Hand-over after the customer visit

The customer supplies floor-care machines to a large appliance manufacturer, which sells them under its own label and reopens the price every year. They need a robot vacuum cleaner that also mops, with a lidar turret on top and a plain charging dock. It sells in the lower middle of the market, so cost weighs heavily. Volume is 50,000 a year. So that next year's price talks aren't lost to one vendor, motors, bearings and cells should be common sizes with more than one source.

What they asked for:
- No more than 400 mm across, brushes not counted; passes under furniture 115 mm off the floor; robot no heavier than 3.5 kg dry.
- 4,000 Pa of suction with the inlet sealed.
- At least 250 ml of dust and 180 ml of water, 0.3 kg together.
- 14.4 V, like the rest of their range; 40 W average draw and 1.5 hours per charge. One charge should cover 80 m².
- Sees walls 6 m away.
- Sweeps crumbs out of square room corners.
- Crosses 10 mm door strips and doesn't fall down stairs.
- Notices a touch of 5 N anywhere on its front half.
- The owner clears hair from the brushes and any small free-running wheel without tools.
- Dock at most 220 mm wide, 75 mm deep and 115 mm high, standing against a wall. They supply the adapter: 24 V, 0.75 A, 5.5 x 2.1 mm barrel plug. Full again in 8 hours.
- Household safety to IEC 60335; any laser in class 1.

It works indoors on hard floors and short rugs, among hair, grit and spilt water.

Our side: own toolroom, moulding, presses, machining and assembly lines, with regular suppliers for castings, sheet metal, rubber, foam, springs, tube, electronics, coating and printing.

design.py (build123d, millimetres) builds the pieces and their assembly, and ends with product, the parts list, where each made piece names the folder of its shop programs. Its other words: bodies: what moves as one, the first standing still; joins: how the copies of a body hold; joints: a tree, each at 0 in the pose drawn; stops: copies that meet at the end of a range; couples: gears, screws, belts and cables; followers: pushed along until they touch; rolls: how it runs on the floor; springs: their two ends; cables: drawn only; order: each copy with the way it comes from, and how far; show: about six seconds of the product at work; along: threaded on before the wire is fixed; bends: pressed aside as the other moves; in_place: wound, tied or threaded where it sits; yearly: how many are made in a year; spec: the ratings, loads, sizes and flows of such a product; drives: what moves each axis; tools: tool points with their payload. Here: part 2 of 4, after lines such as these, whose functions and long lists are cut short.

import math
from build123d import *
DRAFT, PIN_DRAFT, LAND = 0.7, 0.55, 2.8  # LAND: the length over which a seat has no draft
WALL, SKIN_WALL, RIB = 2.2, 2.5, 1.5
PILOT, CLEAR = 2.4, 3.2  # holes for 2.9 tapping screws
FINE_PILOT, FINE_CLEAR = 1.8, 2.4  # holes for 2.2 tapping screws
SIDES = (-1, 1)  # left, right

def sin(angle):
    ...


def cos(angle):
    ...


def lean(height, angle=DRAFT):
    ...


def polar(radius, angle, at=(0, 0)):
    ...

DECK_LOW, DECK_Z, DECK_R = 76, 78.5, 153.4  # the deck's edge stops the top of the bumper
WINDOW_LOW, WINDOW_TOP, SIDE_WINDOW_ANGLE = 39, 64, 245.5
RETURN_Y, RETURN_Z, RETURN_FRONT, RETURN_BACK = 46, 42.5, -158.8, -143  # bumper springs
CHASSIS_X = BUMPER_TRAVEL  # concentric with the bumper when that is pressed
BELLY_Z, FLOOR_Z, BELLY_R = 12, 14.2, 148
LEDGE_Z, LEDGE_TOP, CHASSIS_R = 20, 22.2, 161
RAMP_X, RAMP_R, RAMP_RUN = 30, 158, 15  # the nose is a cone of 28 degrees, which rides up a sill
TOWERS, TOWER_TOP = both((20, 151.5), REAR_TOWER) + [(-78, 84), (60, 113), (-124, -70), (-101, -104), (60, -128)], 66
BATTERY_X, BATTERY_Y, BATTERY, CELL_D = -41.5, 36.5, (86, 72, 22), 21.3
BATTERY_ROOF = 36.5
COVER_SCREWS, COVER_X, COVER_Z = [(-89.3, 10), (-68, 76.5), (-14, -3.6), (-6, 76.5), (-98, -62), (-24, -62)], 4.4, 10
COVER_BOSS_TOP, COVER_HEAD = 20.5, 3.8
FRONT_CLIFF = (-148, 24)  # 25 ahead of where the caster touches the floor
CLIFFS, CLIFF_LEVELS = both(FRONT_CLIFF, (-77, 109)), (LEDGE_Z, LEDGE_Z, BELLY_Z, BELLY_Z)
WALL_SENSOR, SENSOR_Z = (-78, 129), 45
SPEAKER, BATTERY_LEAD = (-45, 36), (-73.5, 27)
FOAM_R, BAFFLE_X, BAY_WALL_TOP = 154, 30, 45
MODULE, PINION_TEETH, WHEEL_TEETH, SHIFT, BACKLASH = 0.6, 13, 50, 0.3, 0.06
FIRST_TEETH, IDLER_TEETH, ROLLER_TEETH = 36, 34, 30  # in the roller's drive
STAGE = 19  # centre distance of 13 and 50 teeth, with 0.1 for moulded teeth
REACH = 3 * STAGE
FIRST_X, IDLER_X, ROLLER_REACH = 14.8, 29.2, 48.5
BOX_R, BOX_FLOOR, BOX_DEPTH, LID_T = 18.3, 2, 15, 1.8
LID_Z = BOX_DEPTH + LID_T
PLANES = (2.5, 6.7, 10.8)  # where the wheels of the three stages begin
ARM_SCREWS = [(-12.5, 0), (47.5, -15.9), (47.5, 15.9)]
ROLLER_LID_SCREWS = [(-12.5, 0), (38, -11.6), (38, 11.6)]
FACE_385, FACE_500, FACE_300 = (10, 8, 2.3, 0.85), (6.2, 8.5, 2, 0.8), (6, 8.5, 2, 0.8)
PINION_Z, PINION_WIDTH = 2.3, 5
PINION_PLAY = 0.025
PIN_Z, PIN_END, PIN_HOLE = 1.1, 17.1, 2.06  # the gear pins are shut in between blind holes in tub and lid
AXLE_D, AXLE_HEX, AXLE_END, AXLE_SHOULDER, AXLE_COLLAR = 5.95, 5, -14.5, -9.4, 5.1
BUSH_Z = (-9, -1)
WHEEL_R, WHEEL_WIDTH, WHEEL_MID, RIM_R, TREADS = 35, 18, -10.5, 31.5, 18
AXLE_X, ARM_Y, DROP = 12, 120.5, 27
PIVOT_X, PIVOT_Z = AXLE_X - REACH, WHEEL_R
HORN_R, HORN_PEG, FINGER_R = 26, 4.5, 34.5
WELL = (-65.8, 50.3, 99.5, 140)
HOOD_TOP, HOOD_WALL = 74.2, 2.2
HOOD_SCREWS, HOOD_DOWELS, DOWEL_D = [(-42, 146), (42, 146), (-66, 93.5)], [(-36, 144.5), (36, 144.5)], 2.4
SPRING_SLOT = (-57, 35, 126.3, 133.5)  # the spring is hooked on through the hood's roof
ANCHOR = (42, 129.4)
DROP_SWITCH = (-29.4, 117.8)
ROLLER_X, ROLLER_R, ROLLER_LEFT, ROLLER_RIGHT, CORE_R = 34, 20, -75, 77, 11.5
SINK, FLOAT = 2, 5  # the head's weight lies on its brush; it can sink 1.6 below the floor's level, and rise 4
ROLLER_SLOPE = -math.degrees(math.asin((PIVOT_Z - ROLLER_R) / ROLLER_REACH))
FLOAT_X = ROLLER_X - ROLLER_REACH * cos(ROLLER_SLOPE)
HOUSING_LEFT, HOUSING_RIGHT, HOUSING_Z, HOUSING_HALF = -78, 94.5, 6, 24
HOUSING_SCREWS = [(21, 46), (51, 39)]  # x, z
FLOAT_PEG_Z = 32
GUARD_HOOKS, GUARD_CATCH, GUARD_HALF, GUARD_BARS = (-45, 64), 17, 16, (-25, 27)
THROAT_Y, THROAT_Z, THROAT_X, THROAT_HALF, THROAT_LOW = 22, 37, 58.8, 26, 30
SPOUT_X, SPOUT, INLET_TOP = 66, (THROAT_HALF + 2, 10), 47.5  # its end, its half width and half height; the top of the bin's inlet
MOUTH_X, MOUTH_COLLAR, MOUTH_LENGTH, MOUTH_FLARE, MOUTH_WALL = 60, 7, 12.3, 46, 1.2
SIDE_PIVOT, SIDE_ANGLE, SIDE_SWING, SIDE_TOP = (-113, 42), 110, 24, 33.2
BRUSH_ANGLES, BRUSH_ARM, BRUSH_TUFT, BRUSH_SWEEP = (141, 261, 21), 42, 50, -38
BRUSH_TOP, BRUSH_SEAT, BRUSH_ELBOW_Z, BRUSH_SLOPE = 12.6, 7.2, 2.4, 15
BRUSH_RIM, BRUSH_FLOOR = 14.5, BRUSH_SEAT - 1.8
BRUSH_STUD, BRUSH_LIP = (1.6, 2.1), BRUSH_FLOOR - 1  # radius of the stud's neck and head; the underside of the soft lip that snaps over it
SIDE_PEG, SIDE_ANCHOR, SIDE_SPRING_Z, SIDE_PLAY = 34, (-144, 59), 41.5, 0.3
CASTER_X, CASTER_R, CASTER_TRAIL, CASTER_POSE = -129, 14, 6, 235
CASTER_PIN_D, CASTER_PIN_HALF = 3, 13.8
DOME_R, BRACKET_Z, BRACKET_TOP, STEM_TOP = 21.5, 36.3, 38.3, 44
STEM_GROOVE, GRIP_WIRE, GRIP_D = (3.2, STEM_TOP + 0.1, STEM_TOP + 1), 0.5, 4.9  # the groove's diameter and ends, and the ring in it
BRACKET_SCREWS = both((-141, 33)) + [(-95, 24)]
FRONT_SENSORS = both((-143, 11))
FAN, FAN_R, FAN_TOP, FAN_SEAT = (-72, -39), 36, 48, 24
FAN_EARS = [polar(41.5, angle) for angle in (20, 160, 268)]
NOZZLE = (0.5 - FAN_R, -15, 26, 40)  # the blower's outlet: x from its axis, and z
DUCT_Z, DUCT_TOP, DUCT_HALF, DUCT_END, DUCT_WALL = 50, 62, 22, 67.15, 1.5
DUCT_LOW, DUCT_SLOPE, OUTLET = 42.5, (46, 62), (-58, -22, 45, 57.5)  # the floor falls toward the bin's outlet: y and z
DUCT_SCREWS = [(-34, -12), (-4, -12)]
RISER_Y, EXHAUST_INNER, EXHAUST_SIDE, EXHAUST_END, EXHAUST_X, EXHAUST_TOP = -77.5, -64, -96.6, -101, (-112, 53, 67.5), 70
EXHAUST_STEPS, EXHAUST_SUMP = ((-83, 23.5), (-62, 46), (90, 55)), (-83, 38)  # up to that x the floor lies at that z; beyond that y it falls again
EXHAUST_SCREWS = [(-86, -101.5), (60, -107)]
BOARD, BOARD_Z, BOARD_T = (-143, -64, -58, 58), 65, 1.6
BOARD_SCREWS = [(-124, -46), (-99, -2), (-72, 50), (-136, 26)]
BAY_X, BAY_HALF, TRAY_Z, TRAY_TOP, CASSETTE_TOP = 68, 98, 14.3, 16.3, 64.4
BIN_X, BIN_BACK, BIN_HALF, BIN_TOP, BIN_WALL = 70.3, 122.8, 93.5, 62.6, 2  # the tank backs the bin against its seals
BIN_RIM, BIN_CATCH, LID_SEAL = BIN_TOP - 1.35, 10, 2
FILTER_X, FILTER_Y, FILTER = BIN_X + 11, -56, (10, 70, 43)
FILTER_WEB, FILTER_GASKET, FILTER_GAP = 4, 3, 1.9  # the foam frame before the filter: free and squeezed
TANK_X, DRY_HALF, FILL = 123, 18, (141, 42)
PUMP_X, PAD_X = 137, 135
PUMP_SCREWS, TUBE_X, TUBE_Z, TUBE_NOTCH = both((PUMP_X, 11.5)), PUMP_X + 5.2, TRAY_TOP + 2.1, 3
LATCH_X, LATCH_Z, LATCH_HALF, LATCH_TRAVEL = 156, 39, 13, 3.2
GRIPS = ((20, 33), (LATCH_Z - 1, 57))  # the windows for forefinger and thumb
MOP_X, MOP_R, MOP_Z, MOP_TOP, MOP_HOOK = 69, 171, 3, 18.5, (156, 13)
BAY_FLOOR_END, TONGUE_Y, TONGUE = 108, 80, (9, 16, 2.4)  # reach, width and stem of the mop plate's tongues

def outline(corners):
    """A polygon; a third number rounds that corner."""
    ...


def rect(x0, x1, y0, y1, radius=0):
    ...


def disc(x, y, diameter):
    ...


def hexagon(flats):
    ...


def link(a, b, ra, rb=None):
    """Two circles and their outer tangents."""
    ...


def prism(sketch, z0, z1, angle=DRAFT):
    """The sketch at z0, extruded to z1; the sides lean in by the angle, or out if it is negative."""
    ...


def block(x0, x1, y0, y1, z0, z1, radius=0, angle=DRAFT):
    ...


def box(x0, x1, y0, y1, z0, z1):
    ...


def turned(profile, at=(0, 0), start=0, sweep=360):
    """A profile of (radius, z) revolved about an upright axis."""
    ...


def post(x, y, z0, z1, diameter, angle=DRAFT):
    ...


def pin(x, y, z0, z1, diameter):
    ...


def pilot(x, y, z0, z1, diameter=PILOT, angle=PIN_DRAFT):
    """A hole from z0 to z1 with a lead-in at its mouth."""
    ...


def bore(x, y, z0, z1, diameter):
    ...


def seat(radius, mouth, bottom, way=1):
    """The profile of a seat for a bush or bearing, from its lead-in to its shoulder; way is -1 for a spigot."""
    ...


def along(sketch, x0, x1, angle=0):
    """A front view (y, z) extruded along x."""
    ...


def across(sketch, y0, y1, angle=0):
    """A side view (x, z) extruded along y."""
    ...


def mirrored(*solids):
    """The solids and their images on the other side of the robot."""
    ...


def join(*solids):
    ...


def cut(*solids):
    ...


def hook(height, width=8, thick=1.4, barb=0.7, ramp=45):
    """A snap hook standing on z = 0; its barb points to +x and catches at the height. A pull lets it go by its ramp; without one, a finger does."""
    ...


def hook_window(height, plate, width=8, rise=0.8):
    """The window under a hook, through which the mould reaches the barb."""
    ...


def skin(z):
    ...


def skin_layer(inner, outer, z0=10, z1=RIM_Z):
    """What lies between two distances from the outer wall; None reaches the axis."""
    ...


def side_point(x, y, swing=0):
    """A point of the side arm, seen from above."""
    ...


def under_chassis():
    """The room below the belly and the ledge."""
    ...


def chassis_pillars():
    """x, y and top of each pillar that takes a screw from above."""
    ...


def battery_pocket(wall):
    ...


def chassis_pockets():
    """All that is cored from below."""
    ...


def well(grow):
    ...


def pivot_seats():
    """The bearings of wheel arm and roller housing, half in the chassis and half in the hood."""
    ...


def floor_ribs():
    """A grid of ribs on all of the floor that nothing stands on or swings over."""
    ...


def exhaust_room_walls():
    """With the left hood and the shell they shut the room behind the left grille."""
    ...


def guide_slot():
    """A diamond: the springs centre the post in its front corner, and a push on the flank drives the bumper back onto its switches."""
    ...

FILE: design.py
def make_chassis():
    centre, inner = (CHASSIS_X, 0), WELL[2]
    with BuildPart() as chassis:
        join(turned([(0, BELLY_Z - 1), (CHASSIS_R, BELLY_Z - 1), (CHASSIS_R, LEDGE_TOP), (BELLY_R + 0.6, LEDGE_TOP), (BELLY_R - 1.6, FLOOR_Z), (0, FLOOR_Z)], centre))
        slope = [(RAMP_R - 0.6, BELLY_Z), (RAMP_R - 0.6, FLOOR_Z), (RAMP_R + RAMP_RUN - 0.6, LEDGE_TOP), (200, LEDGE_TOP), (200, BELLY_Z)]
        join(turned(slope, (RAMP_X, 0)) & pin(*centre, 0, 30, 2 * BELLY_R + 4))
        join(turned([(160, LEDGE_Z - 1), (167.6, LEDGE_Z - 1), (167.6, LEDGE_TOP), (160, LEDGE_TOP)], start=-88.5, sweep=177))
        wall = turned([(CHASSIS_R - 2.4, LEDGE_TOP), (CHASSIS_R, LEDGE_TOP), (CHASSIS_R - 0.55, DECK_LOW), (CHASSIS_R - 1.85, DECK_LOW)], centre, 80, 200)
        sensor_notch = Pos(*WALL_SENSOR) * Rot(0, 0, 360 - SIDE_WINDOW_ANGLE) * block(0, 20, -8, 8, SENSOR_Z - 1, 80, 0, -DRAFT)
        sway_notch = block(-36, -10.5, 150, 170, LEDGE_Z, 80, 0, -DRAFT)  # for the bumper's last bosses
        join(wall - [block(12, 60, -170, 170, 20, 80, 0, -DRAFT), block(-170, -130, -63, 70, 33, 80, 0, -DRAFT), *mirrored(sensor_notch, sway_notch)])
        cut(*mirrored(box(-36, -10.5, CHASSIS_R - 3, 170, LEDGE_Z - 1, LEDGE_TOP)))
        join(*mirrored(prism(well(WALL + 0.1), BELLY_Z, PIVOT_Z)), block(BAY_X - 2.6, 131, BAY_HALF, BAY_HALF + 3.2, BELLY_Z, BAY_WALL_TOP),
             block(BAY_X - 2.6, 75, -BAY_HALF - 3.2, -BAY_HALF, BELLY_Z, EXHAUST_SUMP[1]), *exhaust_room_walls(),
             block(BAY_X - 2.6, BAY_X, -BAY_HALF - 1, BAY_HALF + 1, BELLY_Z, 17), block(2.5, 4.6, -76, inner - 1, BELLY_Z, 19), battery_pocket(2),
             turned([(0, BELLY_Z), (DOME_R + 2.1, BELLY_Z), (DOME_R + 1.8, BRACKET_Z, 3), (4.2, BRACKET_Z), (4, STEM_TOP), (0, STEM_TOP)], (CASTER_X, 0)))
        join(floor_ribs())
        # wheel wells, roller opening, cassette bay and the side arm's way
        island = block(ANCHOR[0] - 8, 60, ANCHOR[1] - 7, 150, BELLY_Z - 1, FLOOR_Z, 2, 0)
        arm_way = outline([side_point(-2, 18.2), side_point(16, 8), side_point(40, -20, SIDE_SWING), side_point(92, -20, SIDE_SWING), (-130, 150), side_point(90, 18.2)])
        roller_way = outline([(4.6, inner - 2.3), (4.6, -76), (-16, -76), (-16, 2.3 - inner), (BAY_X - 2.6, 2.3 - inner), (BAY_X - 2.6, inner - 2.3)])
        cut(*mirrored(prism(well(-0.2), BELLY_Z - 1, PIVOT_Z, -DRAFT) - island), prism(roller_way, BELLY_Z - 1, 19, 0), prism(arm_way, BELLY_Z - 1, 80, -DRAFT),
            block(BAY_X, 200, -BAY_HALF - 0.4, BAY_HALF + 0.4, FLOOR_Z, 80, 0, -DRAFT), box(BAY_FLOOR_END, 200, -BAY_HALF - 0.4, BAY_HALF + 0.4, 10, FLOOR_Z))
        relief = link(SIDE_PIVOT, side_point(STAGE, 0, SIDE_SWING / 2), BOX_R + 1, 8)  # where the ramp would meet the side arm and the boss of its first pin
        cut(prism(relief, BELLY_Z - 1, 30, -DRAFT) - post(RAMP_X, 0, BELLY_Z - 1, 30, 2 * RAMP_R - 2))
        fan = [(FAN[0] + x, FAN[1] + y) for x, y in FAN_EARS]
        stop = side_point(27, -18.25, SIDE_SWING)
        anchor = turned([(0, BELLY_Z), (5.5, BELLY_Z), (5, 56), (HORN_PEG / 2, 56), (2, HOOD_TOP), (0, HOOD_TOP)], ANCHOR)
        webs = [block(x - 3, x + 3, WELL[3] + 1, y, BELLY_Z, PIVOT_Z) for x, y in HOOD_SCREWS[:2]]
        webs += [turned([(0, BELLY_Z), (3.3, BELLY_Z), (3, PIVOT_Z), (DOWEL_D / 2, PIVOT_Z), (DOWEL_D / 2, PIVOT_Z + 2.2), (DOWEL_D / 2 - 0.4, PIVOT_Z + 2.8), (0, PIVOT_Z + 2.8)], at) for at in HOOD_DOWELS]
        webs += [block(x - 1, x + 3.2, y, inner - 0.5, BELLY_Z, PIVOT_Z) for x, y in HOOD_SCREWS[2:]]
        join(*[post(x, y, BELLY_Z, TOWER_TOP, 11.4) for x, y in TOWERS], *[post(x, y, top, BELLY_Z, 6.8, -DRAFT) for x, y, top in chassis_pillars() if x != BOARD_SCREWS[2][0]],
             post(*BOARD_SCREWS[2], BOARD_Z, BATTERY_ROOF - 1, 6.8, -DRAFT), *mirrored(anchor, *webs), *[post(x, y, FLOOR_Z, FAN_SEAT, 6.6) for x, y in fan],
             *[post(x, y, FLOOR_Z, COVER_BOSS_TOP, 4.6) for x, y in COVER_SCREWS], post(*SIDE_PIVOT, FLOOR_Z, SIDE_TOP - LID_Z - 0.05, 12),
             block(stop[0] - 0.1, -86, stop[1] - 1, stop[1] + 1, BELLY_Z, 24), post(*SPEAKER, BATTERY_ROOF, BATTERY_ROOF + 2, 16.6))
        cut(under_chassis(), *chassis_pockets())
        float_stop = block(ROLLER_X - 3.3, ROLLER_X + 3.3, inner - 3, inner + 1, FLOAT_PEG_Z - 2.5 - (ROLLER_X - FLOAT_X) * sin(SINK), PIVOT_Z, 0, -2)
        caster_bore = turned([(0, BRACKET_Z - 2), (2.7, BRACKET_Z - 2), (2.1, BRACKET_Z - 1), (2.18, STEM_TOP - 0.2), (2.38, STEM_TOP), (0, STEM_TOP)], (CASTER_X, 0))
        cut(*[pin(x, y, TOWER_TOP - 2, TOWER_TOP, CLEAR) for x, y in TOWERS], *[pilot(x, y, top, top - 9.7) for x, y, top in chassis_pillars()],
            *[pilot(x, y, FAN_SEAT, FLOOR_Z) for x, y in fan], *[pilot(x, y, BELLY_Z, COVER_BOSS_TOP, FINE_PILOT) for x, y in COVER_SCREWS],
            caster_bore, pilot(*SIDE_PIVOT, SIDE_TOP - LID_Z - 0.05, BELLY_Z, 8.3), pin(*SPEAKER, BATTERY_ROOF, 40, 13.7),
            *[box(x - 3.1, x + 3.1, y - 5.6, y + 5.6, z, z + WALL + 1) for (x, y), z in zip(CLIFFS, CLIFF_LEVELS)], *mirrored(guide_slot(), float_stop, *pivot_seats()),
            Pos(*BATTERY_LEAD) * block(-6, 4, -7, 7, BATTERY_ROOF - 2, BATTERY_ROOF, 2, 0))
    return chassis.part


def make_bottom_cover():
    """Shuts the battery's pocket and the cored pillars."""
    with BuildPart() as cover:
        join(prism(outline([(COVER_X, -74, 3), (COVER_X, 96, 3), (-74, 96, 5), (-105, 62, 5), (-105, -86, 8), (-88, -96, 8), (-19, -96, 3), (-19, -74, 3)]), COVER_Z, BELLY_Z, 0))
        chamfer(cover.edges().group_by(Axis.Z)[0], 1.2)
        sink = [(0, COVER_Z), (COVER_HEAD / 2 + 0.1, COVER_Z), (FINE_CLEAR / 2, COVER_Z + (COVER_HEAD - FINE_CLEAR) / 2 + 0.1), (FINE_CLEAR / 2, BELLY_Z), (0, BELLY_Z)]
        cut(*[turned(sink, at) for at in COVER_SCREWS])
        join(*[block(BATTERY_X - 30, BATTERY_X + 30, y - 0.6, y + 0.6, BELLY_Z, BELLY_Z + 0.3, 0, 0) for y in (BATTERY_Y - 20, BATTERY_Y, BATTERY_Y + 20)])
    return cover.part


def make_front_bracket():
    """Carries the front sensors, the bumper springs, the side arm's upper bearing and a corner of the board."""
    x, y = BOARD_SCREWS[3]
    with BuildPart() as bracket:
        with BuildSketch(Plane.XY.offset(BRACKET_Z)):
            add(outline([(-151, -52, 2), (-136, -52, 2), (-136, -22, 4), (-113, -8, 4), (-109, 12, 4), (-90, 19, 3), (-90, 34), (-128, 56), (-140, 63, 2), (-147, 63, 2), (-151, 52)]))
            add(disc(*SIDE_PIVOT, 44))
        extrude(amount=BRACKET_TOP - BRACKET_Z)
        cradle = block(-150, RETURN_BACK + 1.9, RETURN_Y - 5, RETURN_Y + 5, BRACKET_TOP, RETURN_Z + 4)
        funnel_in = [(-150.5, 4), (RETURN_BACK - 3, 3.25), (RETURN_BACK - 0.05, 3.25)]
        cradle -= prism(outline([(a, RETURN_Y + side * b) for side in SIDES for a, b in funnel_in[::side]]), RETURN_Z - 3.3, 50, -DRAFT)
        thrust = SIDE_TOP + SIDE_PLAY  # the collar that holds the side arm down
        join(*mirrored(cradle), post(*SIDE_PIVOT, BRACKET_Z, thrust, 40), post(x, y, BOARD_Z, BRACKET_TOP, 6.8, -DRAFT), post(*SIDE_ANCHOR, BRACKET_TOP, SIDE_SPRING_Z + 5, 3),
             *[post(*place, BRACKET_TOP, SENSOR_Z, 6.4) for place in FRONT_SENSORS])
        lead_way = prism(link(FRONT_CLIFF, (-160, FRONT_CLIFF[1]), 4), BRACKET_Z, BRACKET_TOP, 0)
        cut(turned([(0, thrust), *seat(18, thrust, BRACKET_TOP), (0, BRACKET_TOP)], SIDE_PIVOT), pin(CASTER_X, 0, BRACKET_Z, BRACKET_TOP, 8.7), *mirrored(lead_way),
            pilot(x, y, BOARD_Z, BOARD_Z - 9.7), post(x, y, BOARD_Z - 11.5, BRACKET_Z, 3.6, -DRAFT),
            *[pin(*place, BRACKET_Z, BRACKET_TOP, CLEAR) for place in BRACKET_SCREWS], *[pilot(*place, SENSOR_Z, BRACKET_Z) for place in FRONT_SENSORS])
    return bracket.part


# Caster; the fork's origin is on the floor under the stem, and the wheel trails at +x

def make_caster_fork():
    """Under a knock the ring on its plate meets the dome, and spares the stem."""
    roof, ring = BRACKET_Z - 5, BRACKET_Z - 2.8
    with BuildPart() as fork:
        join(turned([(0, roof - 2), (19.5, roof - 2), (19.45, ring), (17.9, ring), (17.85, roof), (3.9, roof), (3.8, BRACKET_Z - 2.05), (0, BRACKET_Z - 2.05)]), post(0, 0, roof - 2, 27.4, 7))
        side = outline([(CASTER_TRAIL - 14, roof - 2), (CASTER_TRAIL - 3.5, CASTER_R - 4, 3), (CASTER_TRAIL + 3.5, CASTER_R - 4, 3), (CASTER_TRAIL + 7, roof - 2)])
        join(*mirrored(across(side, 10, 15) & block(-20, 20, 11.2, 13.9, roof - 2, 5)))
        cut(bore(0, 0, BRACKET_Z - 2.05, 27, 3.94), across(disc(CASTER_TRAIL, CASTER_R, CASTER_PIN_D - 0.04), -20, 20))
        cut(across(disc(CASTER_TRAIL, CASTER_R, 2 * CASTER_R + 1.2), -8, 8))
    return fork.part


def make_caster_wheel_half():
    """Two of these shells are welded to a barrel; the lugs of each enter the other's rim."""
    end = 11
    with BuildPart() as wheel:
        with BuildSketch(Plane.XZ):
            with BuildLine():
                crown = TangentArc((CASTER_R, 0), (9.6, end - 0.4), tangent=(-0.01, 1))
                inside = TangentArc((CASTER_R - WALL, 0), (8.6, end - 0.4 - WALL), tangent=(-0.01, 1))
                Polyline(crown @ 1, (3.4, end - 0.4), (3.4, end), (1.6, end), (1.72, 0), (3.4, 0), (3.5, end - 0.4 - WALL), inside @ 1)
                Line(inside @ 0, crown @ 0)
            make_face()
        revolve(axis=Axis.Z)
        join(*[turned([(10.4, -1.2), (11.5, -1.2), (11.7, 0), (12.2, 0), (12.2, 6), (10.3, 6)], start=angle - 7, sweep=14) for angle in (30, 150, 270)])
    return wheel.part


def make_caster_pin():
    """Knurled under its head, where the fork grips it."""
    r, half = CASTER_PIN_D / 2, CASTER_PIN_HALF
    with BuildPart() as caster_pin:
        join(turned([(0, -half), (r - 0.3, -half), (r, 0.5 - half), (r, half), (2.5, half), (2.5, half + 1, 0.3), (0, half + 1)]))
    return caster_pin.part


def make_caster_stem():
    """Knurled where the fork grips it. A ring in its groove springs open over the chassis' boss, and lets a hand pull the caster out."""
    groove, low, high = STEM_GROOVE
    with BuildPart() as stem:
        join(turned([(0, 28.5), (1.7, 28.5), (2, 29), (2, low), (groove / 2, low), (groove / 2, high), (2, high), (2, high + 1.5), (1.5, high + 2.2), (0, high + 2.2)]))
    return stem.part


# Gears and gearboxes

def gear(teeth, shift=0.0, gap_first=False):
    """Involute teeth of 20 degrees; a tooth, or a gap, points along +x."""
    pitch = MODULE * teeth / 2
    base, tip, root = pitch * cos(20), pitch + MODULE * (1 + shift), pitch - MODULE * (1.25 - shift)
    involute = lambda angle: math.tan(angle) - angle
    thick = MODULE * (math.pi / 2 + 2 * shift * math.tan(math.radians(20))) - BACKLASH
    half = lambda r: math.degrees(thick / (2 * pitch) + involute(math.radians(20)) - involute(math.acos(min(base / r, 1))))
    start = max(base, root)
    radii, step = (start, (start + tip) / 2, tip), 360 / teeth
    with BuildLine(mode=Mode.PRIVATE) as tooth:
        for side in SIDES:
            ThreePointArc(*[polar(r, side * half(r)) for r in radii])
            if start > root:
                Line(polar(root, side * half(start)), polar(start, side * half(start)))
        Line(polar(tip, -half(tip)), polar(tip, half(tip)))
        Line(polar(root, half(start)), polar(root, step - half(start)))
    with BuildSketch() as sketch:
        make_face([edge.rotate(Axis.Z, step * (k + 0.5 * gap_first)) for k in range(teeth) for edge in tooth.edges()])
    return sketch.sketch


def web_recess(z0, z1, inner, outer):
    return turned([(inner, z0), (inner + 0.2, z1), (outer - 0.2, z1), (outer, z0)])


def motor_pinion(face):
    """Driven by the shaft's flat; retaining compound keeps it on."""
    shaft, flat = face[2:]
    with BuildPart() as pinion:
        extrude(gear(PINION_TEETH, SHIFT), PINION_WIDTH)
        cut(pin(0, 0, 0, PINION_WIDTH, shaft + 2 * PINION_PLAY) & box(-2, flat + PINION_PLAY, -2, 2, 0, PINION_WIDTH))
    return pinion.part


def make_pinion():
    return motor_pinion(FACE_385)


def make_brush_pinion():
    return motor_pinion(FACE_500)


def cluster_gear(teeth):
    with BuildPart() as cluster:
        extrude(gear(teeth, -SHIFT, True), 3.5)
        join(prism(gear(PINION_TEETH, SHIFT), 3.5, 8, 0))
        cut(web_recess(0, 1.5, 3, MODULE * teeth / 2 - 2.6), bore(0, 0, 0, 8, 2.15))
    return cluster.part


def make_cluster_gear():
    return cluster_gear(WHEEL_TEETH)


def make_roller_cluster():
    return cluster_gear(FIRST_TEETH)


def make_output_gear():
    with BuildPart() as wheel:
        extrude(gear(WHEEL_TEETH, -SHIFT, True), 3.9)
        cut(web_recess(0, 1.7, 5.2, 12.4), prism(hexagon(AXLE_HEX + 0.1), 0, 3.9, 0))
    return wheel.part


def make_idler_gear():
    with BuildPart() as idler:
        extrude(gear(IDLER_TEETH, 0, True), 8)
        cut(web_recess(0, 3, 2.8, 7.7), web_recess(8, 5, 2.8, 7.7), bore(0, 0, 0, 8, 2.15))
    return idler.part


def make_roller_gear():
    with BuildPart() as wheel:
        extrude(gear(ROLLER_TEETH), 3.9)
        cut(web_recess(0, 1.7, 4.6, 6.7), prism(hexagon(AXLE_HEX + 0.1), 0, 3.9, 0))
    return wheel.part


def make_brush_gear():
    """The side brush's output gear with its journal, its hexagon and the stud that holds the brush, in the gearbox's coordinates."""
    low, end, (neck, head), catch = PLANES[2], SIDE_TOP - BRUSH_SEAT, BRUSH_STUD, SIDE_TOP - BRUSH_LIP + 0.05
    with BuildPart() as wheel:
        join(prism(gear(WHEEL_TEETH, -SHIFT, True), low, low + 3.9, 0), pin(0, 0, low + 3.9, SIDE_TOP - BRUSH_TOP, 7.9), prism(hexagon(6), SIDE_TOP - BRUSH_TOP, end),
             turned([(0, end), (neck, end), (neck, catch), (head, catch + 0.3), (head, catch + 0.5), (head - 1, catch + 1.35), (0, catch + 1.35)]))
        cut(web_recess(low, low + 1.7, 3.2, 12.4), bore(0, 0, low, PIN_END + 0.3, 2.15), pin(0, 0, PIN_END, end - 1, 1.4))  # the last only cores it, and is too narrow for the gear pin
    return wheel.part


def make_axle():
    """In the gearbox's coordinates: a hexagon at each end, and a collar that bears on the inner bush."""
    r = AXLE_D / 2
    with BuildPart() as axle:
        join(turned([(0, AXLE_SHOULDER), (r, AXLE_SHOULDER), (r, AXLE_COLLAR), (4.5, AXLE_COLLAR), (4.5, AXLE_COLLAR + 1.3), (r, AXLE_COLLAR + 1.3), (r, PLANES[2]), (0, PLANES[2])]),
             prism(hexagon(AXLE_HEX), AXLE_END, AXLE_SHOULDER, 0), prism(hexagon(AXLE_HEX), PLANES[2], PLANES[2] + 3.9, 0))
        cut(pin(0, 0, AXLE_END, AXLE_END + 6, 3), turned([(0, AXLE_END), (1.25, AXLE_END), (1.25, AXLE_END + 8), (0, AXLE_END + 8.75)]))
    return axle.part


def arm_outline(inset=0.0):
    return link((0, 0), (REACH, 0), BOX_R - inset)


def roller_box_outline(inset=0.0):
    with BuildSketch() as sketch:
        add(link((0, 0), (STAGE, 0), BOX_R - inset))
        add(link((STAGE, 0), (ROLLER_REACH, 0), BOX_R - inset, 12.2 - inset))
    return sketch.sketch


def gearbox(shape, screws, pins, face=FACE_385):
    """A tub with the motor's seat, the lid's bosses, and a seat of that height for each gear pin."""
    with BuildPart() as tub:
        join(prism(shape(), 0, BOX_FLOOR, 0), prism(shape(), BOX_FLOOR, BOX_DEPTH))
        cut(prism(shape(2.1), BOX_FLOOR, BOX_DEPTH, -DRAFT))
        join(*[post(x, y, BOX_FLOOR, BOX_DEPTH, 4.5) for x, y in screws], *[post(x, 0, BOX_FLOOR, top, 5) for x, top in pins])
        cut(pin(0, 0, 0, BOX_FLOOR, face[0] + 0.1), *[pin(0, side * face[1], 0, BOX_FLOOR, 2.8) for side in SIDES],
            *[pilot(x, y, BOX_DEPTH, 0, FINE_PILOT) for x, y in screws], *[bore(x, 0, top, PIN_Z, PIN_HOLE) for x, top in pins])
    return tub.part


def bush_boss(x):
    """The boss for the axle's two bushes, and its bore."""
    low, high = BUSH_Z[0], BUSH_Z[1] + 6
    boss = turned([(0, low), (6.85, low), (7, 0), (7, BOX_FLOOR), (6.9, high), (0, high)], (x, 0))
    seats = turned([(0, low), *seat(4.98, low, low + 6), (4.1, low + 6), (4, (low + high) / 2), (4.1, high - 6), *seat(4.98, high, high - 6)[::-1], (0, high)], (x, 0))
    return boss, seats


def gearbox_lid(shape, screws, pins, collar, stub):
    """A lid with a spacer over the first gear, and the stub on which the box pivots: diameter and end of its collar and its journal."""
    spacer = PLANES[0] + 8.25
    with BuildPart() as lid:
        join(prism(shape(0.15), BOX_DEPTH, LID_Z, 0), post(pins[0], 0, BOX_DEPTH, spacer, 5), post(0, 0, LID_Z, stub[1], stub[0], PIN_DRAFT),
             *[post(x, 0, LID_Z, PIN_END + 1.4, 4.8) for x in pins])
        if collar:
            join(pin(0, 0, LID_Z, collar[1], collar[0]))
        cut(*[pin(x, y, BOX_DEPTH, LID_Z, FINE_CLEAR) for x, y in screws], *[bore(x, 0, mouth, PIN_END + 0.3, PIN_HOLE) for x, mouth in zip(pins, (spacer, BOX_DEPTH))],
            post(0, 0, BOX_DEPTH, stub[1] - 1.5, stub[0] - 3.2))
    return lid.part


TRAIN_PINS = [(STAGE, PLANES[0] - 0.1), (2 * STAGE, PLANES[1] - 0.1)]
HORN_ANGLE = 90 + DROP / 2


def make_left_wheel_arm():
    shoulder = WELL[2] + 0.25 - ARM_Y
    boss, seats = bush_boss(REACH)
    with BuildPart() as arm:
        join(gearbox(arm_outline, ARM_SCREWS, TRAIN_PINS), boss,
             turned([(14.1, 0), (16.9, 0), (16.65, shoulder), (15.75, shoulder), (15.75, shoulder - LAND), (14.4, shoulder - LAND)]),  # the sleeve round the motor is the inner journal
             prism(link(polar(21.3, HORN_ANGLE), polar(HORN_R, HORN_ANGLE), 5, 4), 0, 3, 0), prism(link(polar(HORN_R, HORN_ANGLE), polar(FINGER_R, HORN_ANGLE), 3, 1.5), 0, 3, 0),
             post(*polar(HORN_R, HORN_ANGLE), 3, WELL[3] - 0.9 - ARM_Y, HORN_PEG))  # it ends closer to the hood than the spring's wire is thick
        cut(seats)
    return arm.part


def make_right_wheel_arm():
    with BuildPart() as arm:
        add(make_left_wheel_arm())
        mirror(about=Plane.XZ, mode=Mode.REPLACE)
    return arm.part


def make_wheel_arm_lid():
    shoulder = WELL[3] - 0.15 - ARM_Y
    return gearbox_lid(arm_outline, ARM_SCREWS, (STAGE, 2 * STAGE), (11, shoulder), (8, shoulder + 2.8))


def make_wheel_hub():
    """Dished, so that it covers the bush boss and keeps hair out."""
    low, high, web = WHEEL_MID - WHEEL_WIDTH / 2, WHEEL_MID + WHEEL_WIDTH / 2, AXLE_END - 1.8
    with BuildPart() as hub:
        join(turned([(1.6, web), (RIM_R - 2, web), (RIM_R - 1.9, low), (RIM_R - 0.1, low), (RIM_R, web), (RIM_R - 0.2, high), (RIM_R - 1.8, high), (RIM_R - 2, AXLE_END),
                     (10, AXLE_END), (9.85, high - 1), (8.4, high - 1), (8.25, AXLE_END), (5.1, AXLE_END), (5, AXLE_SHOULDER), (1.6, AXLE_SHOULDER)]))
        join(*[Rot(0, 0, angle) * block(9.2, RIM_R - 1, -0.7, 0.7, AXLE_END, WHEEL_MID + 2) for angle in range(0, 360, 60)])
        cut(prism(hexagon(AXLE_HEX + 0.06), AXLE_END, AXLE_SHOULDER, -DRAFT))
    return hub.part


def make_tyre():
    low, high, web = WHEEL_MID - WHEEL_WIDTH / 2, WHEEL_MID + WHEEL_WIDTH / 2, AXLE_END - 1.8
    with BuildPart() as tyre:
        join(turned([(RIM_R - 0.1, low), (WHEEL_R - 0.3, low, 0.8), (WHEEL_R, WHEEL_MID), (WHEEL_R - 0.3, high, 0.8), (RIM_R - 0.2, high), (RIM_R, web)]))
        rows = [(block(WHEEL_R - 1.8, WHEEL_R + 2, -2, 2, WHEEL_MID, end, 0, -2), turn) for end, turn in ((low, 0), (high, 0.5))]
        cut(*[Rot(0, 0, (k + turn) * 360 / TREADS) * notch for notch, turn in rows for k in range(TREADS)])
    return tyre.part


def horn_place(drop):
    """x and z of the horn's peg when the wheel has dropped by that angle."""
    return polar(HORN_R, HORN_ANGLE - drop, (PIVOT_X, PIVOT_Z))


def float_slot():
    """The notch whose end stops the roller housing's peg."""
    top = FLOAT_PEG_Z + 2.5 + (ROLLER_X - FLOAT_X) * sin(FLOAT)
    return block(ROLLER_X - 3.4, ROLLER_X + 3.4, WELL[2] - 3, WELL[2] + 1, PIVOT_Z, top + 0.05, 0, 2)


def lead_notch():
    """Lets the drop switch's lead out of the hood."""
    return block(DROP_SWITCH[0] + 8, DROP_SWITCH[0] + 17, WELL[2] - 4, WELL[2] + 6, 67, HOOD_TOP + 1, 0, -DRAFT)


def hood_room(grow):
    with BuildPart() as room:
        join(prism(well(grow), PIVOT_Z, HOOD_TOP - HOOD_WALL + grow))
        fillet(room.edges().group_by(Axis.Z)[-1], 3 + grow)
    return room.part


def make_right_wheel_hood():
    inner, ceiling = WELL[2], HOOD_TOP - HOOD_WALL
    with BuildPart() as hood:
        join(hood_room(HOOD_WALL))
        join(*[prism(link((x, y), (x + (3 if y < inner else 0), y + (8 if y < inner else -5)), 3.6), PIVOT_Z, PIVOT_Z + 2, 0) for x, y in HOOD_SCREWS])
        join(*[prism(link((x, y), (x, y - 3.5), 3), PIVOT_Z, PIVOT_Z + 2, 0) for x, y in HOOD_DOWELS])
        cut(hood_room(0))
        (down, z), reach = horn_place(DROP), HORN_PEG / 2 - 0.12
        switch_x, switch_y = DROP_SWITCH
        join(block(AXLE_X - 9, AXLE_X + 9, ARM_Y + 0.3, ARM_Y + 2.5, ceiling, PIVOT_Z + BOX_R + 0.03),  # carries the robot, right over the axle
             block(down + reach, down + reach + 14, ARM_Y + 3.8, ARM_Y + 5.7, ceiling, z - 2),  # ends the drop, at the root of the horn's peg
             *[pin(switch_x, switch_y + side * SWITCH_PITCH / 2, ceiling, ceiling - SWITCH_T + 0.3, 1.9) for side in SIDES])
        cut(*pivot_seats(), float_slot(), pin(*ANCHOR, ceiling, HOOD_TOP, 4.3),
            *[pin(x, y, PIVOT_Z, PIVOT_Z + 2, CLEAR) for x, y in HOOD_SCREWS], lead_notch(),
            *[bore(x, y, PIVOT_Z, PIVOT_Z + 2, DOWEL_D + 0.2) for x, y in HOOD_DOWELS], block(*SPRING_SLOT, ceiling, HOOD_TOP, 1.5, 0))
    return hood.part


def make_left_wheel_hood():
    with BuildPart() as hood:
        add(make_right_wheel_hood())
        mirror(about=Plane.XZ, mode=Mode.REPLACE)
    return hood.part


# Side brush

def make_side_arm():
    with BuildPart() as arm:
        join(gearbox(arm_outline, ARM_SCREWS, TRAIN_PINS + [(REACH, PLANES[2] - 0.1)], FACE_500),
             turned([(16.2, 0), (17.9, 0), (17.8, -7), (16.3, -7)]), post(SIDE_PEG - 1, 3.5, 0, SIDE_TOP - SIDE_SPRING_Z - 4, 3),
             post(SIDE_PEG - 1, 3.5, 0, SIDE_TOP - SIDE_SPRING_Z + 2.7, 4.6))
    return arm.part


def make_side_arm_lid():
    end = SIDE_TOP - BRUSH_TOP - 0.4
    with BuildPart() as lid:
        join(gearbox_lid(arm_outline, ARM_SCREWS, (STAGE, 2 * STAGE), None, (8, SIDE_TOP - BELLY_Z)), post(REACH, 0, LID_Z, end, 15.6, 2))
        cut(turned([(0, end), *seat(5.98, end, BOX_DEPTH), (0, BOX_DEPTH)], (REACH, 0)))
    return lid.part


def brush_arm_z(radius):
    return BRUSH_ELBOW_Z + lean(BRUSH_ARM - radius, BRUSH_SLOPE)


def tuft_place(angle):
    return Rot(0, 0, angle) * Pos(BRUSH_ARM, 0, BRUSH_ELBOW_Z) * Rot(0, 0, BRUSH_SWEEP)


def make_bristle_tuft():
    """A bundle of nylon bristles along +x; it leaves its arm sloping down, and the floor bends it flat."""
    with BuildPart() as tuft:
        for x, z, width, height in ((-1.5, 0, 2, 1.6), (0, 0, 2.2, 1.7), (12, -1.25, 3.6, 2.2), (28, -0.85, 5, 3), (BRUSH_TUFT, -0.35, 6.4, 4)):
            with BuildSketch(Plane.YZ.offset(x)):
                with Locations((0, z)):
                    RectangleRounded(width, height, height / 3)
        loft(ruled=True)
    return tuft.part


CORE_FLANGE = [(10, BRUSH_FLOOR), (10, BRUSH_FLOOR + 1.3), (5.7, BRUSH_FLOOR + 1.3)]


def brush_keys():
    """Holes in the core's flange, which the soft hub fills."""
    return [pin(*polar(7.8, angle), BRUSH_FLOOR, BRUSH_FLOOR + 1.3, 2) for angle in range(0, 360, 60)]


def make_brush_core():
    """The hard socket that takes the drive's hexagon; the hole in its floor leaves the hub's lip room to fold."""
    with BuildPart() as core:
        join(turned([(2.8, BRUSH_FLOOR), *CORE_FLANGE, (5.6, BRUSH_TOP), (2.8, BRUSH_TOP)]))
        cut(Rot(0, 0, SIDE_ANGLE) * prism(hexagon(6), BRUSH_SEAT, BRUSH_TOP, -DRAFT), *brush_keys())
    return core.part


def make_brush_hub():
    """Three soft arms on a dished hub, moulded round the core and the roots of the tufts. Its lip snaps over the drive's stud."""
    rim, lip = BRUSH_RIM, BRUSH_STUD[0] + 0.05
    edge = brush_arm_z(rim)
    with BuildPart() as hub:
        join(turned([*CORE_FLANGE[::-1], (lip, BRUSH_FLOOR), (lip, BRUSH_LIP), (10.8, BRUSH_LIP), (rim - 2, edge - 2.6), (rim, edge), (rim - 0.3, BRUSH_TOP), (rim - 2.2, BRUSH_TOP), (rim - 2.6, edge), (5.7, BRUSH_SEAT + 0.8)]), *brush_keys())
        run = (BRUSH_ARM - rim + 1.5) / cos(BRUSH_SLOPE)
        arm = Pos(BRUSH_ARM, 0, BRUSH_ELBOW_Z) * Rot(0, BRUSH_SLOPE - 90, 0) * turned([(0, -0.6), (1.9, -0.6, 0.6), (2.4, run), (0, run)])
        ferrule = along(rect(-2.2, 2.2, -2.05, 1.65, 1.4), 0, 3)  # grips the tuft's root
        join(*[Rot(0, 0, angle) * arm for angle in BRUSH_ANGLES], *[tuft_place(angle) * ferrule for angle in BRUSH_ANGLES])
        cut(*[tuft_place(angle) * make_bristle_tuft() for angle in BRUSH_ANGLES])
    return hub.part


# Roller

def housing_profile(wall):
    half, top = HOUSING_HALF - wall, ROLLER_R + HOUSING_HALF - 0.2 - wall
    tilt = lean(top - HOUSING_Z)
    return outline([(ROLLER_X - half, HOUSING_Z), (ROLLER_X + half, HOUSING_Z), (ROLLER_X + half - tilt, top, half - 0.8), (ROLLER_X - half + tilt, top, half - 0.8)])


def housing_room():
    room = across(housing_profile(2), -100, 100) & block(0, 70, HOUSING_LEFT + 1.8, HOUSING_RIGHT - 1.8, HOUSING_Z, 50)
    return room + block(ROLLER_X + 6, THROAT_X - 2, THROAT_Y - 28, THROAT_Y + 28, HOUSING_Z, THROAT_Z + 9.5, 2)


GUARD_HOOK = GUARD_CATCH - HOUSING_Z - 0.05


def guard_hook_places():
    return [Location((ROLLER_X + end * (HOUSING_HALF + 0.95), y, HOUSING_Z), (0, 0, 90 + 90 * end)) for y in GUARD_HOOKS for end in SIDES]


def lever_side():
    return block(-60, 99, HOUSING_RIGHT - 2.7, 200, HOUSING_Z, 99)


def housing_pilots():
    return [across(disc(x, z, FINE_PILOT), HOUSING_LEFT, HOUSING_LEFT + 6, PIN_DRAFT) for x, z in HOUSING_SCREWS]


def spout_outline(grow=0.0):
    width, height = SPOUT[0] + grow, SPOUT[1] + grow
    return rect(-width, width, -height, height, 5 + grow)


def make_roller_housing():
    shoulder = WELL[2] - WALL - 0.15
    with BuildPart() as housing:
        join(across(housing_profile(0), HOUSING_LEFT, HOUSING_RIGHT), block(ROLLER_X + 4, THROAT_X, THROAT_Y - 32, THROAT_Y + 32, HOUSING_Z, THROAT_Z + 11.5, 2))
        join(Pos(0, THROAT_Y, THROAT_Z) * along(spout_outline(), THROAT_X - 1.5, SPOUT_X, DRAFT))
        join(*[block(ROLLER_X - HOUSING_HALF - 0.9, ROLLER_X + HOUSING_HALF + 0.9, y - 5, y + 5, HOUSING_Z, GUARD_CATCH) for y in GUARD_HOOKS])
        for x, z in HOUSING_SCREWS:
            rib = outline([(x - 2.4, 28), (x + 2.4, 28), (x + 2.15, z + 2.2, 2), (x - 2.15, z + 2.2, 2)])
            join(across(rib, HOUSING_LEFT, HOUSING_LEFT + 9) & block(0, 70, -90, HOUSING_LEFT + 8, 28, 55))
        lever = across(link((FLOAT_X, PIVOT_Z), (ROLLER_X - 16, PIVOT_Z - 7), 5.5, 8), HOUSING_RIGHT - 3, HOUSING_RIGHT) & lever_side()
        join(lever, across(disc(FLOAT_X, PIVOT_Z, 9), HOUSING_RIGHT, shoulder, DRAFT), across(disc(FLOAT_X, PIVOT_Z, 6), shoulder, shoulder + 2.5),
             across(disc(ROLLER_X, FLOAT_PEG_Z, 5.05), HOUSING_RIGHT, shoulder + 2.5, PIN_DRAFT))
        throat = along(rect(THROAT_Y - THROAT_HALF, THROAT_Y + THROAT_HALF, THROAT_LOW, THROAT_Z + SPOUT[1] - 2, 3), 55, SPOUT_X + 1, -DRAFT)
        cut(housing_room(), across(disc(ROLLER_X, ROLLER_R, 14.2), HOUSING_LEFT, HOUSING_LEFT + 3), throat,
            *housing_pilots(), *[across(disc(x, z, 2.4), shoulder + 2.5, HOUSING_RIGHT, DRAFT) for x, z in ((FLOAT_X, PIVOT_Z), (ROLLER_X, FLOAT_PEG_Z))])
    return housing.part


def roller_box_ears():
    return [polar(z - PIVOT_Z, 90 - ROLLER_SLOPE, polar(x - FLOAT_X, -ROLLER_SLOPE)) for x, z in HOUSING_SCREWS]

def make_roller_gearbox():
    boss, seats = bush_boss(ROLLER_REACH)
    with BuildPart() as tub:
        join(gearbox(roller_box_outline, ROLLER_LID_SCREWS, [(FIRST_X, PLANES[0] - 0.1), (IDLER_X, PLANES[1] - 0.1)]), boss,
             *[prism(link((min(x, ROLLER_REACH) - 1, 9), (x, y), 6, 3.2), 0, BOX_FLOOR, 0) for x, y in roller_box_ears()])
        cut(seats, *[pin(x, y, 0, BOX_FLOOR, FINE_CLEAR) for x, y in roller_box_ears()])
    return tub.part


def make_roller_gearbox_lid():
    shoulder = WELL[2] - WALL - 0.15 + HOUSING_LEFT
    return gearbox_lid(roller_box_outline, ROLLER_LID_SCREWS, (FIRST_X, IDLER_X), (9, shoulder), (6, shoulder + 2.5))


def roller_bores():
    """From the drive end and from the bearing end; the roller's axis is z, and z is the robot's y."""
    web, tip = HOUSING_LEFT - AXLE_SHOULDER, HOUSING_LEFT - AXLE_END + 0.3
    drive = post(0, 0, ROLLER_LEFT, web, 18, 1) + prism(hexagon(AXLE_HEX + 0.25), web, tip)
    end = ROLLER_RIGHT
    hollow = turned([(0, end), *seat(9.56, end, end - 6), (8.9, end - 6), (7.65, web + 2), (5, web + 2), (4.8, tip + 2), (0, tip + 2)])
    return drive, hollow


def make_roller_core():
    with BuildPart() as core:
        join(pin(0, 0, ROLLER_LEFT, ROLLER_RIGHT, 2 * CORE_R))
        cut(*roller_bores())
    return core.part


def chevron(thick, angle):
    """A shallow vee that stands on the core along +x and leads dirt to the middle; it is slit for the guard's bars."""
    z0, z1, swing = ROLLER_LEFT + 1, ROLLER_RIGHT - 1, 4
    mid = (z0 + z1) / 2
    corners = [(swing - thick / 2, z0), (swing + thick / 2, z0), (thick / 2 - swing, mid), (swing + thick / 2, z1), (swing - thick / 2, z1), (-swing - thick / 2, mid)]
    slits = [corner for z in GUARD_BARS for corner in ((ROLLER_R, z - 2.5), (CORE_R + 1.7, z - 2.3), (CORE_R + 1.7, z + 2.3), (ROLLER_R, z + 2.5))]
    return along(outline(corners), 8, ROLLER_R + 1, angle) & turned([(CORE_R, z0 - 1), (ROLLER_R, z0 - 1), *slits, (ROLLER_R, z1 + 1), (CORE_R, z1 + 1)], start=-60, sweep=120)


def make_roller_blade():
    with BuildPart() as blade:
        join(chevron(2, 1.5), turned([(CORE_R, ROLLER_LEFT + 1), (CORE_R + 1.2, ROLLER_LEFT + 1), (CORE_R + 1.2, ROLLER_RIGHT - 1), (CORE_R, ROLLER_RIGHT - 1)], start=-32, sweep=64))
    return blade.part


def make_bristle_strip():
    with BuildPart() as strip:
        join(chevron(2.4, -2))
    return strip.part


def make_roller_cap():
    """The plate that carries the roller's bearing; its flat foot stands on the guard. The axis is z."""
    z, r = ROLLER_RIGHT + 1, HOUSING_HALF - 2.6
    with BuildPart() as cap:
        join(prism(outline([(-r, HOUSING_Z - ROLLER_R + 0.1), (r, HOUSING_Z - ROLLER_R + 0.1), (r, r, r - 0.5), (-r, r, r - 0.5)]), z, z + 2.4, 0),
             turned([(0, z), (4.8, z), (4.8, z - 1), *seat(3.52, z - 7, z - 1, -1)[::-1], (0, z - 7)]))
        cut(post(0, 0, z + 2.4, z - 5.2, 3.6))
    return cap.part


def make_roller_guard():
    low, rib = HOUSING_Z - WALL, ROLLER_RIGHT + 3.7
    with BuildPart() as guard:
        join(across(outline([(ROLLER_X - 27.6, HOUSING_Z), (ROLLER_X - 27.6, low + 1), (ROLLER_X - 24, low), (ROLLER_X + 27, low), (ROLLER_X + 27.6, low + 1), (ROLLER_X + 27.6, HOUSING_Z)]), HOUSING_LEFT, HOUSING_RIGHT))
        starts, ends = (ROLLER_LEFT, *[y + 0.9 for y in GUARD_BARS]), (*[y - 0.9 for y in GUARD_BARS], ROLLER_RIGHT)  # the bars keep cords and fringes out
        cut(*[block(ROLLER_X - GUARD_HALF, ROLLER_X + GUARD_HALF, y0, y1, low, HOUSING_Z, 1, 0) for y0, y1 in zip(starts, ends)])
        cut(*guard_windows())
        join(block(ROLLER_X - 14, ROLLER_X + 14, rib, rib + 1.8, HOUSING_Z, ROLLER_R + 4), *[place * hook(GUARD_HOOK, thick=1.2, ramp=35) for place in guard_hook_places()])
        join(*[block(ROLLER_X + end * 20 - 1.6, ROLLER_X + end * 20 + 1.6, y - 0.8, y + 0.8, HOUSING_Z, HOUSING_Z + 2.5) for end in SIDES for y in (HOUSING_LEFT + 2.8, HOUSING_RIGHT - 2.8)])  # locate it
    return guard.part


def guard_windows():
    return [place * hook_window(GUARD_HOOK, WALL) for place in guard_hook_places()]


SQUEEGEE = [(0, HOUSING_Z - WALL), (2.5, 0), (3.6, 0), (1.9, HOUSING_Z - WALL - 1), (6, HOUSING_Z - WALL - 1), (6, HOUSING_Z - WALL)]


def make_squeegee():
    """The lip behind the guard's opening: it lies on the floor, stops what the roller throws, and shuts the nozzle at the rear."""
    with BuildPart() as lip:
        extrude(outline(SQUEEGEE), ROLLER_RIGHT - ROLLER_LEFT)
    return lip.part


def funnel(wall):
    neck = spout_outline(MOUTH_WALL - wall)
    return prism(neck, 0, MOUTH_COLLAR, 0) + prism(neck, MOUTH_COLLAR, MOUTH_LENGTH, -MOUTH_FLARE)


def make_suction_mouth():
    """A skirt of 40 Shore A round the housing's spout, as moulded, open toward +z. The bin bends its lip outward by more than the float and the latch's play take back, and it slides there."""
    with BuildPart() as mouth:
        join(funnel(0))
        cut(funnel(MOUTH_WALL))
    return mouth.part


# Air duct

def duct_outline(inset=0.0):
    r = DUCT_HALF - inset
    return outline([(FAN[0] - r, FAN[1] - r, r - 0.5), (DUCT_END - inset, FAN[1] - r), (DUCT_END - inset, FAN[1] + r), (FAN[0] - r, FAN[1] + r, r - 0.5)])


def under_duct(rise=0.0):
    """What lies below the duct's floor."""
    start, end = DUCT_SLOPE
    return across(outline([(-300, DUCT_Z + rise), (start + rise / 4, DUCT_Z + rise), (end + rise / 4, DUCT_LOW + rise), (300, DUCT_LOW + rise), (300, -100), (-300, -100)]), -300, 300)


def make_duct():
    floor, (y0, y1, sill, _) = DUCT_Z + DUCT_WALL, OUTLET
    with BuildPart() as duct:
        join(prism(duct_outline(), DUCT_LOW, DUCT_TOP), *[prism(link((x, y - 10), (x, y), 6, 4), DUCT_Z, floor, 0) for x, y in DUCT_SCREWS])
        cut(under_duct(), prism(duct_outline(DUCT_WALL + 0.3), DUCT_LOW, DUCT_TOP, -DRAFT) - under_duct(DUCT_WALL))
        cut(pin(*FAN, DUCT_Z, floor, 24), *[pin(x, y, DUCT_Z, floor, CLEAR) for x, y in DUCT_SCREWS], block(DUCT_END - 5, DUCT_END + 5, y0, y1, sill, DUCT_TOP, 0, -DRAFT))
    return duct.part


def make_duct_lid():
    """Its flange fills the top of the notch at the duct's end."""
    y0, y1, _, lintel = OUTLET
    with BuildPart() as lid:
        join(prism(duct_outline(0.25), DUCT_TOP, DUCT_TOP + DUCT_WALL, 0), prism(duct_outline(DUCT_WALL + 0.15), DUCT_TOP, DUCT_TOP - 1.2, 0))
        cut(prism(duct_outline(DUCT_WALL + 1.35), DUCT_TOP, DUCT_TOP - 1.2, 0), box(DUCT_END - 6, DUCT_END, y0 - 4, y1 + 6, DUCT_TOP - 2, DUCT_TOP))
        join(block(DUCT_END - 1.7, DUCT_END - 0.25, y0 - 0.15, y1 + 0.15, DUCT_TOP, lintel))
    return lid.part


def exhaust_outline(inset=0.0):
    """From the blower's nozzle, past the board's plugs and along the left hood, to the room behind the grille."""
    front, turn, back = EXHAUST_X
    corners = [(front, EXHAUST_SIDE, 6), (turn, EXHAUST_SIDE), (turn, EXHAUST_END), (back, EXHAUST_END), (back, EXHAUST_INNER, 12), (-50, EXHAUST_INNER, 8),
               (-58, -72, 8), (-77, -72, 8), (-83, RISER_Y, 4), (front, RISER_Y, 3)]
    with BuildSketch() as sketch:
        add(outline(corners))
        if inset:
            offset(amount=-inset, kind=Kind.INTERSECTION)
    return sketch.sketch


def exhaust_body(wall):
    """Its floor steps up over the wheel motor and the roller's gearbox."""
    steps = [block(-130, x - wall, -120, -50, EXHAUST_TOP, z + wall) for x, z in EXHAUST_STEPS]
    sump = block(EXHAUST_X[1] + wall, 90, -120, EXHAUST_SUMP[0] - wall, EXHAUST_TOP, EXHAUST_SUMP[1] + wall)
    return prism(exhaust_outline(wall), EXHAUST_TOP, EXHAUST_STEPS[0][1]) & (sump + steps)


def exhaust_inlet():
    x0, x1, z0, z1 = NOZZLE
    return across(rect(FAN[0] + x0 + 1.5, FAN[0] + x1 - 1.5, z0 + 1.5, z1 - 1.5, 1), RISER_Y - 3, RISER_Y + 30)


def exhaust_outlet():
    _, turn, back = EXHAUST_X
    return block(turn + DUCT_WALL, back - DUCT_WALL, EXHAUST_END - 30, EXHAUST_END + 3, EXHAUST_TOP, EXHAUST_SUMP[1] + DUCT_WALL)


def make_exhaust_duct():
    with BuildPart() as duct:
        join(exhaust_body(0))
        cut(exhaust_body(DUCT_WALL), exhaust_inlet(), exhaust_outlet())
    return duct.part


def make_exhaust_lid():
    top, lip = EXHAUST_TOP + DUCT_WALL, EXHAUST_TOP - 1.2
    with BuildPart() as lid:
        join(prism(exhaust_outline(), EXHAUST_TOP, top, 0), *[prism(link((x, y + 10), (x, y), 5.5, 4), EXHAUST_TOP, top, 0) for x, y in EXHAUST_SCREWS],
             prism(exhaust_outline(DUCT_WALL + 0.1), EXHAUST_TOP, lip, 0))
        cut(prism(exhaust_outline(DUCT_WALL + 1.3), EXHAUST_TOP, lip, 0), *[pin(x, y, EXHAUST_TOP, top, CLEAR) for x, y in EXHAUST_SCREWS])
    return lid.part


FAN_GASKET = (24, 32, 3)  # bore, outside, thickness
# width and height of the opening, web, thickness
DUCT_GASKET, NOZZLE_GASKET = (OUTLET[1] - OUTLET[0], OUTLET[3] - OUTLET[2], 3.5, 4.8), (NOZZLE[1] - NOZZLE[0] - 3, NOZZLE[3] - NOZZLE[2] - 3, 3, 4)
EXHAUST_FOAM, FOAM_T, FLAP = [(-52, -27, 2), (52, -27, 2), (41, 27, 2), (-41, 27, 2)], 5, (60, 26, 0.1)


def make_fan_gasket():
    with BuildPart() as gasket:
        with BuildSketch():
            Circle(FAN_GASKET[1] / 2)
            Circle(FAN_GASKET[0] / 2, mode=Mode.SUBTRACT)
        extrude(amount=FAN_GASKET[2])
    return gasket.part


def frame_gasket(width, height, web, thick):
    with BuildPart() as gasket:
        with BuildSketch():
            RectangleRounded(width + 2 * web, height + 2 * web, 2)
            RectangleRounded(width, height, 1, mode=Mode.SUBTRACT)
        extrude(amount=thick)
    return gasket.part


def make_duct_gasket():
    return frame_gasket(*DUCT_GASKET)


def make_nozzle_gasket():
    return frame_gasket(*NOZZLE_GASKET)


def sheet_piece(width, height, thick):
    with BuildPart() as piece:
        with BuildSketch():
            RectangleRounded(width, height, 2)
        extrude(amount=thick)
    return piece.part


def make_exhaust_foam():
    """A wall from floor to deck behind the whole grille, so that all the air passes it."""
    with BuildPart() as foam:
        extrude(outline(EXHAUST_FOAM), FOAM_T)
    return foam.part


def filter_seal_corners():
    """The outside and the opening, about the middle of the bin."""
    flare, mid = lean(BIN_RIM - TRAY_TOP), (BIN_X + BIN_BACK) / 2
    x, y, web = (BIN_BACK - BIN_X) / 2 + flare, BIN_HALF + flare, BIN_WALL + 0.1
    back, side = FILTER_X + FILTER[0] + 2.5 - mid, FILTER_Y + FILTER[1] / 2 + 2.5
    return ([(-x, -y, 4.5), (x, -y, 4.5), (x, y, 4.5), (-x, y, 4.5)],
            [(back, web - y, 1), (x - web, web - y, 2.4), (x - web, y - web, 2.4), (web - x, y - web, 2.4), (web - x, side, 1), (back, side, 1)])


def make_filter_seal():
    """Under the lid: it seals the bin's whole rim, and the top of the filter and of its holder."""
    outside, opening = filter_seal_corners()
    with BuildPart() as seal:
        with BuildSketch():
            add(outline(outside))
            add(outline(opening), mode=Mode.SUBTRACT)
        extrude(amount=LID_SEAL)
    return seal.part


def filter_gasket_corners():
    x, y, web = FILTER[1] / 2, FILTER[2] / 2, FILTER_WEB
    return [(-x, -y, 0.5), (x, -y, 0.5), (x, y, 0.5), (x - web, y, 0.5), (x - web, web - y, 1), (web - x, web - y, 1), (web - x, y, 0.5), (-x, y, 0.5)]


def make_filter_gasket():
    """Seals the filter's sides and foot, and wedges it in its slot, so that it stays when the bin is tipped."""
    with BuildPart() as gasket:
        extrude(outline(filter_gasket_corners()), FILTER_GASKET)
    return gasket.part


def make_inlet_flap():
    return sheet_piece(*FLAP)


# Cassette: a tray that carries the dust bin and is the tank's floor

def rear_outline(x0, half, radius, corner=2):
    """From x0 to the round back of the robot."""
    with BuildSketch() as sketch:
        add(rect(x0, 200, -half, half))
        Circle(radius, mode=Mode.INTERSECT)
        fillet(sketch.vertices().filter_by(lambda v: abs(v.Y) > 1), corner)
    return sketch.sketch


def mop_hook_places():
    return [Location((MOP_HOOK[0], side * MOP_HOOK[1], MOP_Z + 2), (0, 0, 90 * side)) for side in SIDES]


def tongue_places():
    return [Location((BAY_FLOOR_END + 0.5, side * TONGUE_Y, MOP_Z + 2), (0, 0, 180)) for side in SIDES]


def make_cassette_tray():
    x, y = MOP_HOOK
    with BuildPart() as tray:
        join(prism(rear_outline(BAY_X, BAY_HALF, skin(TRAY_TOP)), TRAY_Z, TRAY_TOP, 0))
        fence = block(BAY_X, BIN_BACK - 2, -BIN_HALF - 2.1, BIN_HALF + 2.1, TRAY_TOP, TRAY_TOP + 2.8, 2)
        fence -= block(60, 80, THROAT_Y - 38, THROAT_Y + 38, TRAY_TOP, 20, 0, -DRAFT)  # for the skirt
        join(fence - block(BIN_X - 0.25, 130, -BIN_HALF - 0.25, BIN_HALF + 0.25, TRAY_TOP, 20, 2, -DRAFT), post(LATCH_X, 0, TRAY_TOP, LATCH_Z - 4 - LATCH_TRAVEL, 4.2),
             *[post(*place, TRAY_TOP, PUMP_FLANGE, 4.6) for place in PUMP_SCREWS])
        join(*mirrored(block(TANK_X + 2.1, TANK_X + 3.3, DRY_HALF + 4, BAY_HALF - 4, TRAY_TOP, TRAY_TOP + 1.5, 0, 0)))  # locates the tank for welding
        cut(pin(PUMP_X, 0, TRAY_Z, TRAY_TOP, 3.2), *[pilot(*place, PUMP_FLANGE, TRAY_TOP, FINE_PILOT) for place in PUMP_SCREWS],
            *mirrored(box(x - 4.3, x + 4.3, y - 2.4, y + 0.1, TRAY_Z, TRAY_TOP)),
            *[place * box(-TONGUE[2] - 0.3, TONGUE[0] + 0.3, -TONGUE[1] / 2 - 0.2, TONGUE[1] / 2 + 0.2, 0, 20) for place in tongue_places()])
    return tray.part


def tank_body(wall):
    top = CASSETTE_TOP - wall
    return block(TANK_X + wall, 200, wall - BAY_HALF, BAY_HALF - wall, TRAY_TOP, top, 3 - wall) & skin_layer(None, -wall)


def make_water_tank():
    """Open below. A dry room in the middle holds pump and latch; the water passes in front of it. The thumb presses the latch, and the forefinger hooks behind the bar under it."""
    roof = CASSETTE_TOP - 1.8
    with BuildPart() as tank:
        join(tank_body(0))
        dry = block(TANK_X + 4.6, 200, -DRY_HALF - 1.2, DRY_HALF + 1.2, TRAY_TOP, roof, 2, -0.55) - block(TANK_X + 5.8, 200, -DRY_HALF, DRY_HALF, TRAY_TOP, roof, 1, 0.55)
        half, low = LATCH_HALF + 0.4, LATCH_Z - 4
        guide = block(LATCH_X - 7.7, 200, -half - 1.2, half + 1.2, low, roof, 0, -DRAFT) - block(LATCH_X - 6.5, 200, -half, half, low, roof)
        cut(tank_body(1.8) - [dry, guide])
        cut(pin(*FILL, roof, CASSETTE_TOP, 14), box(160.9, 164.1, -6.3, 6.3, roof, CASSETTE_TOP), box(PAD_X - 4.1, PAD_X + 4.1, -9.1, 9.1, roof, CASSETTE_TOP),
            *[along(rect(1 - LATCH_HALF, LATCH_HALF - 1, z0, z1, 2), 163, 175) for z0, z1 in GRIPS], across(link((TUBE_X, TUBE_Z), (TUBE_X, TRAY_Z), TUBE_NOTCH), DRY_HALF - 2, DRY_HALF + 3))
    return tank.part  # the ridge on its rim melts in the weld, and is not drawn


def make_tank_plug():
    """The pinhole lets air in as the pump draws."""
    with BuildPart() as plug:
        join(turned([(0.4, 1.5), (10, 1.5, 0.6), (10, 0), (7.3, 0), (7.3, -1.9), (7.8, -2.2), (6.6, -4.5), (5.2, -4.5), (5.3, -0.4), (0.4, -0.4)]))
    return plug.part
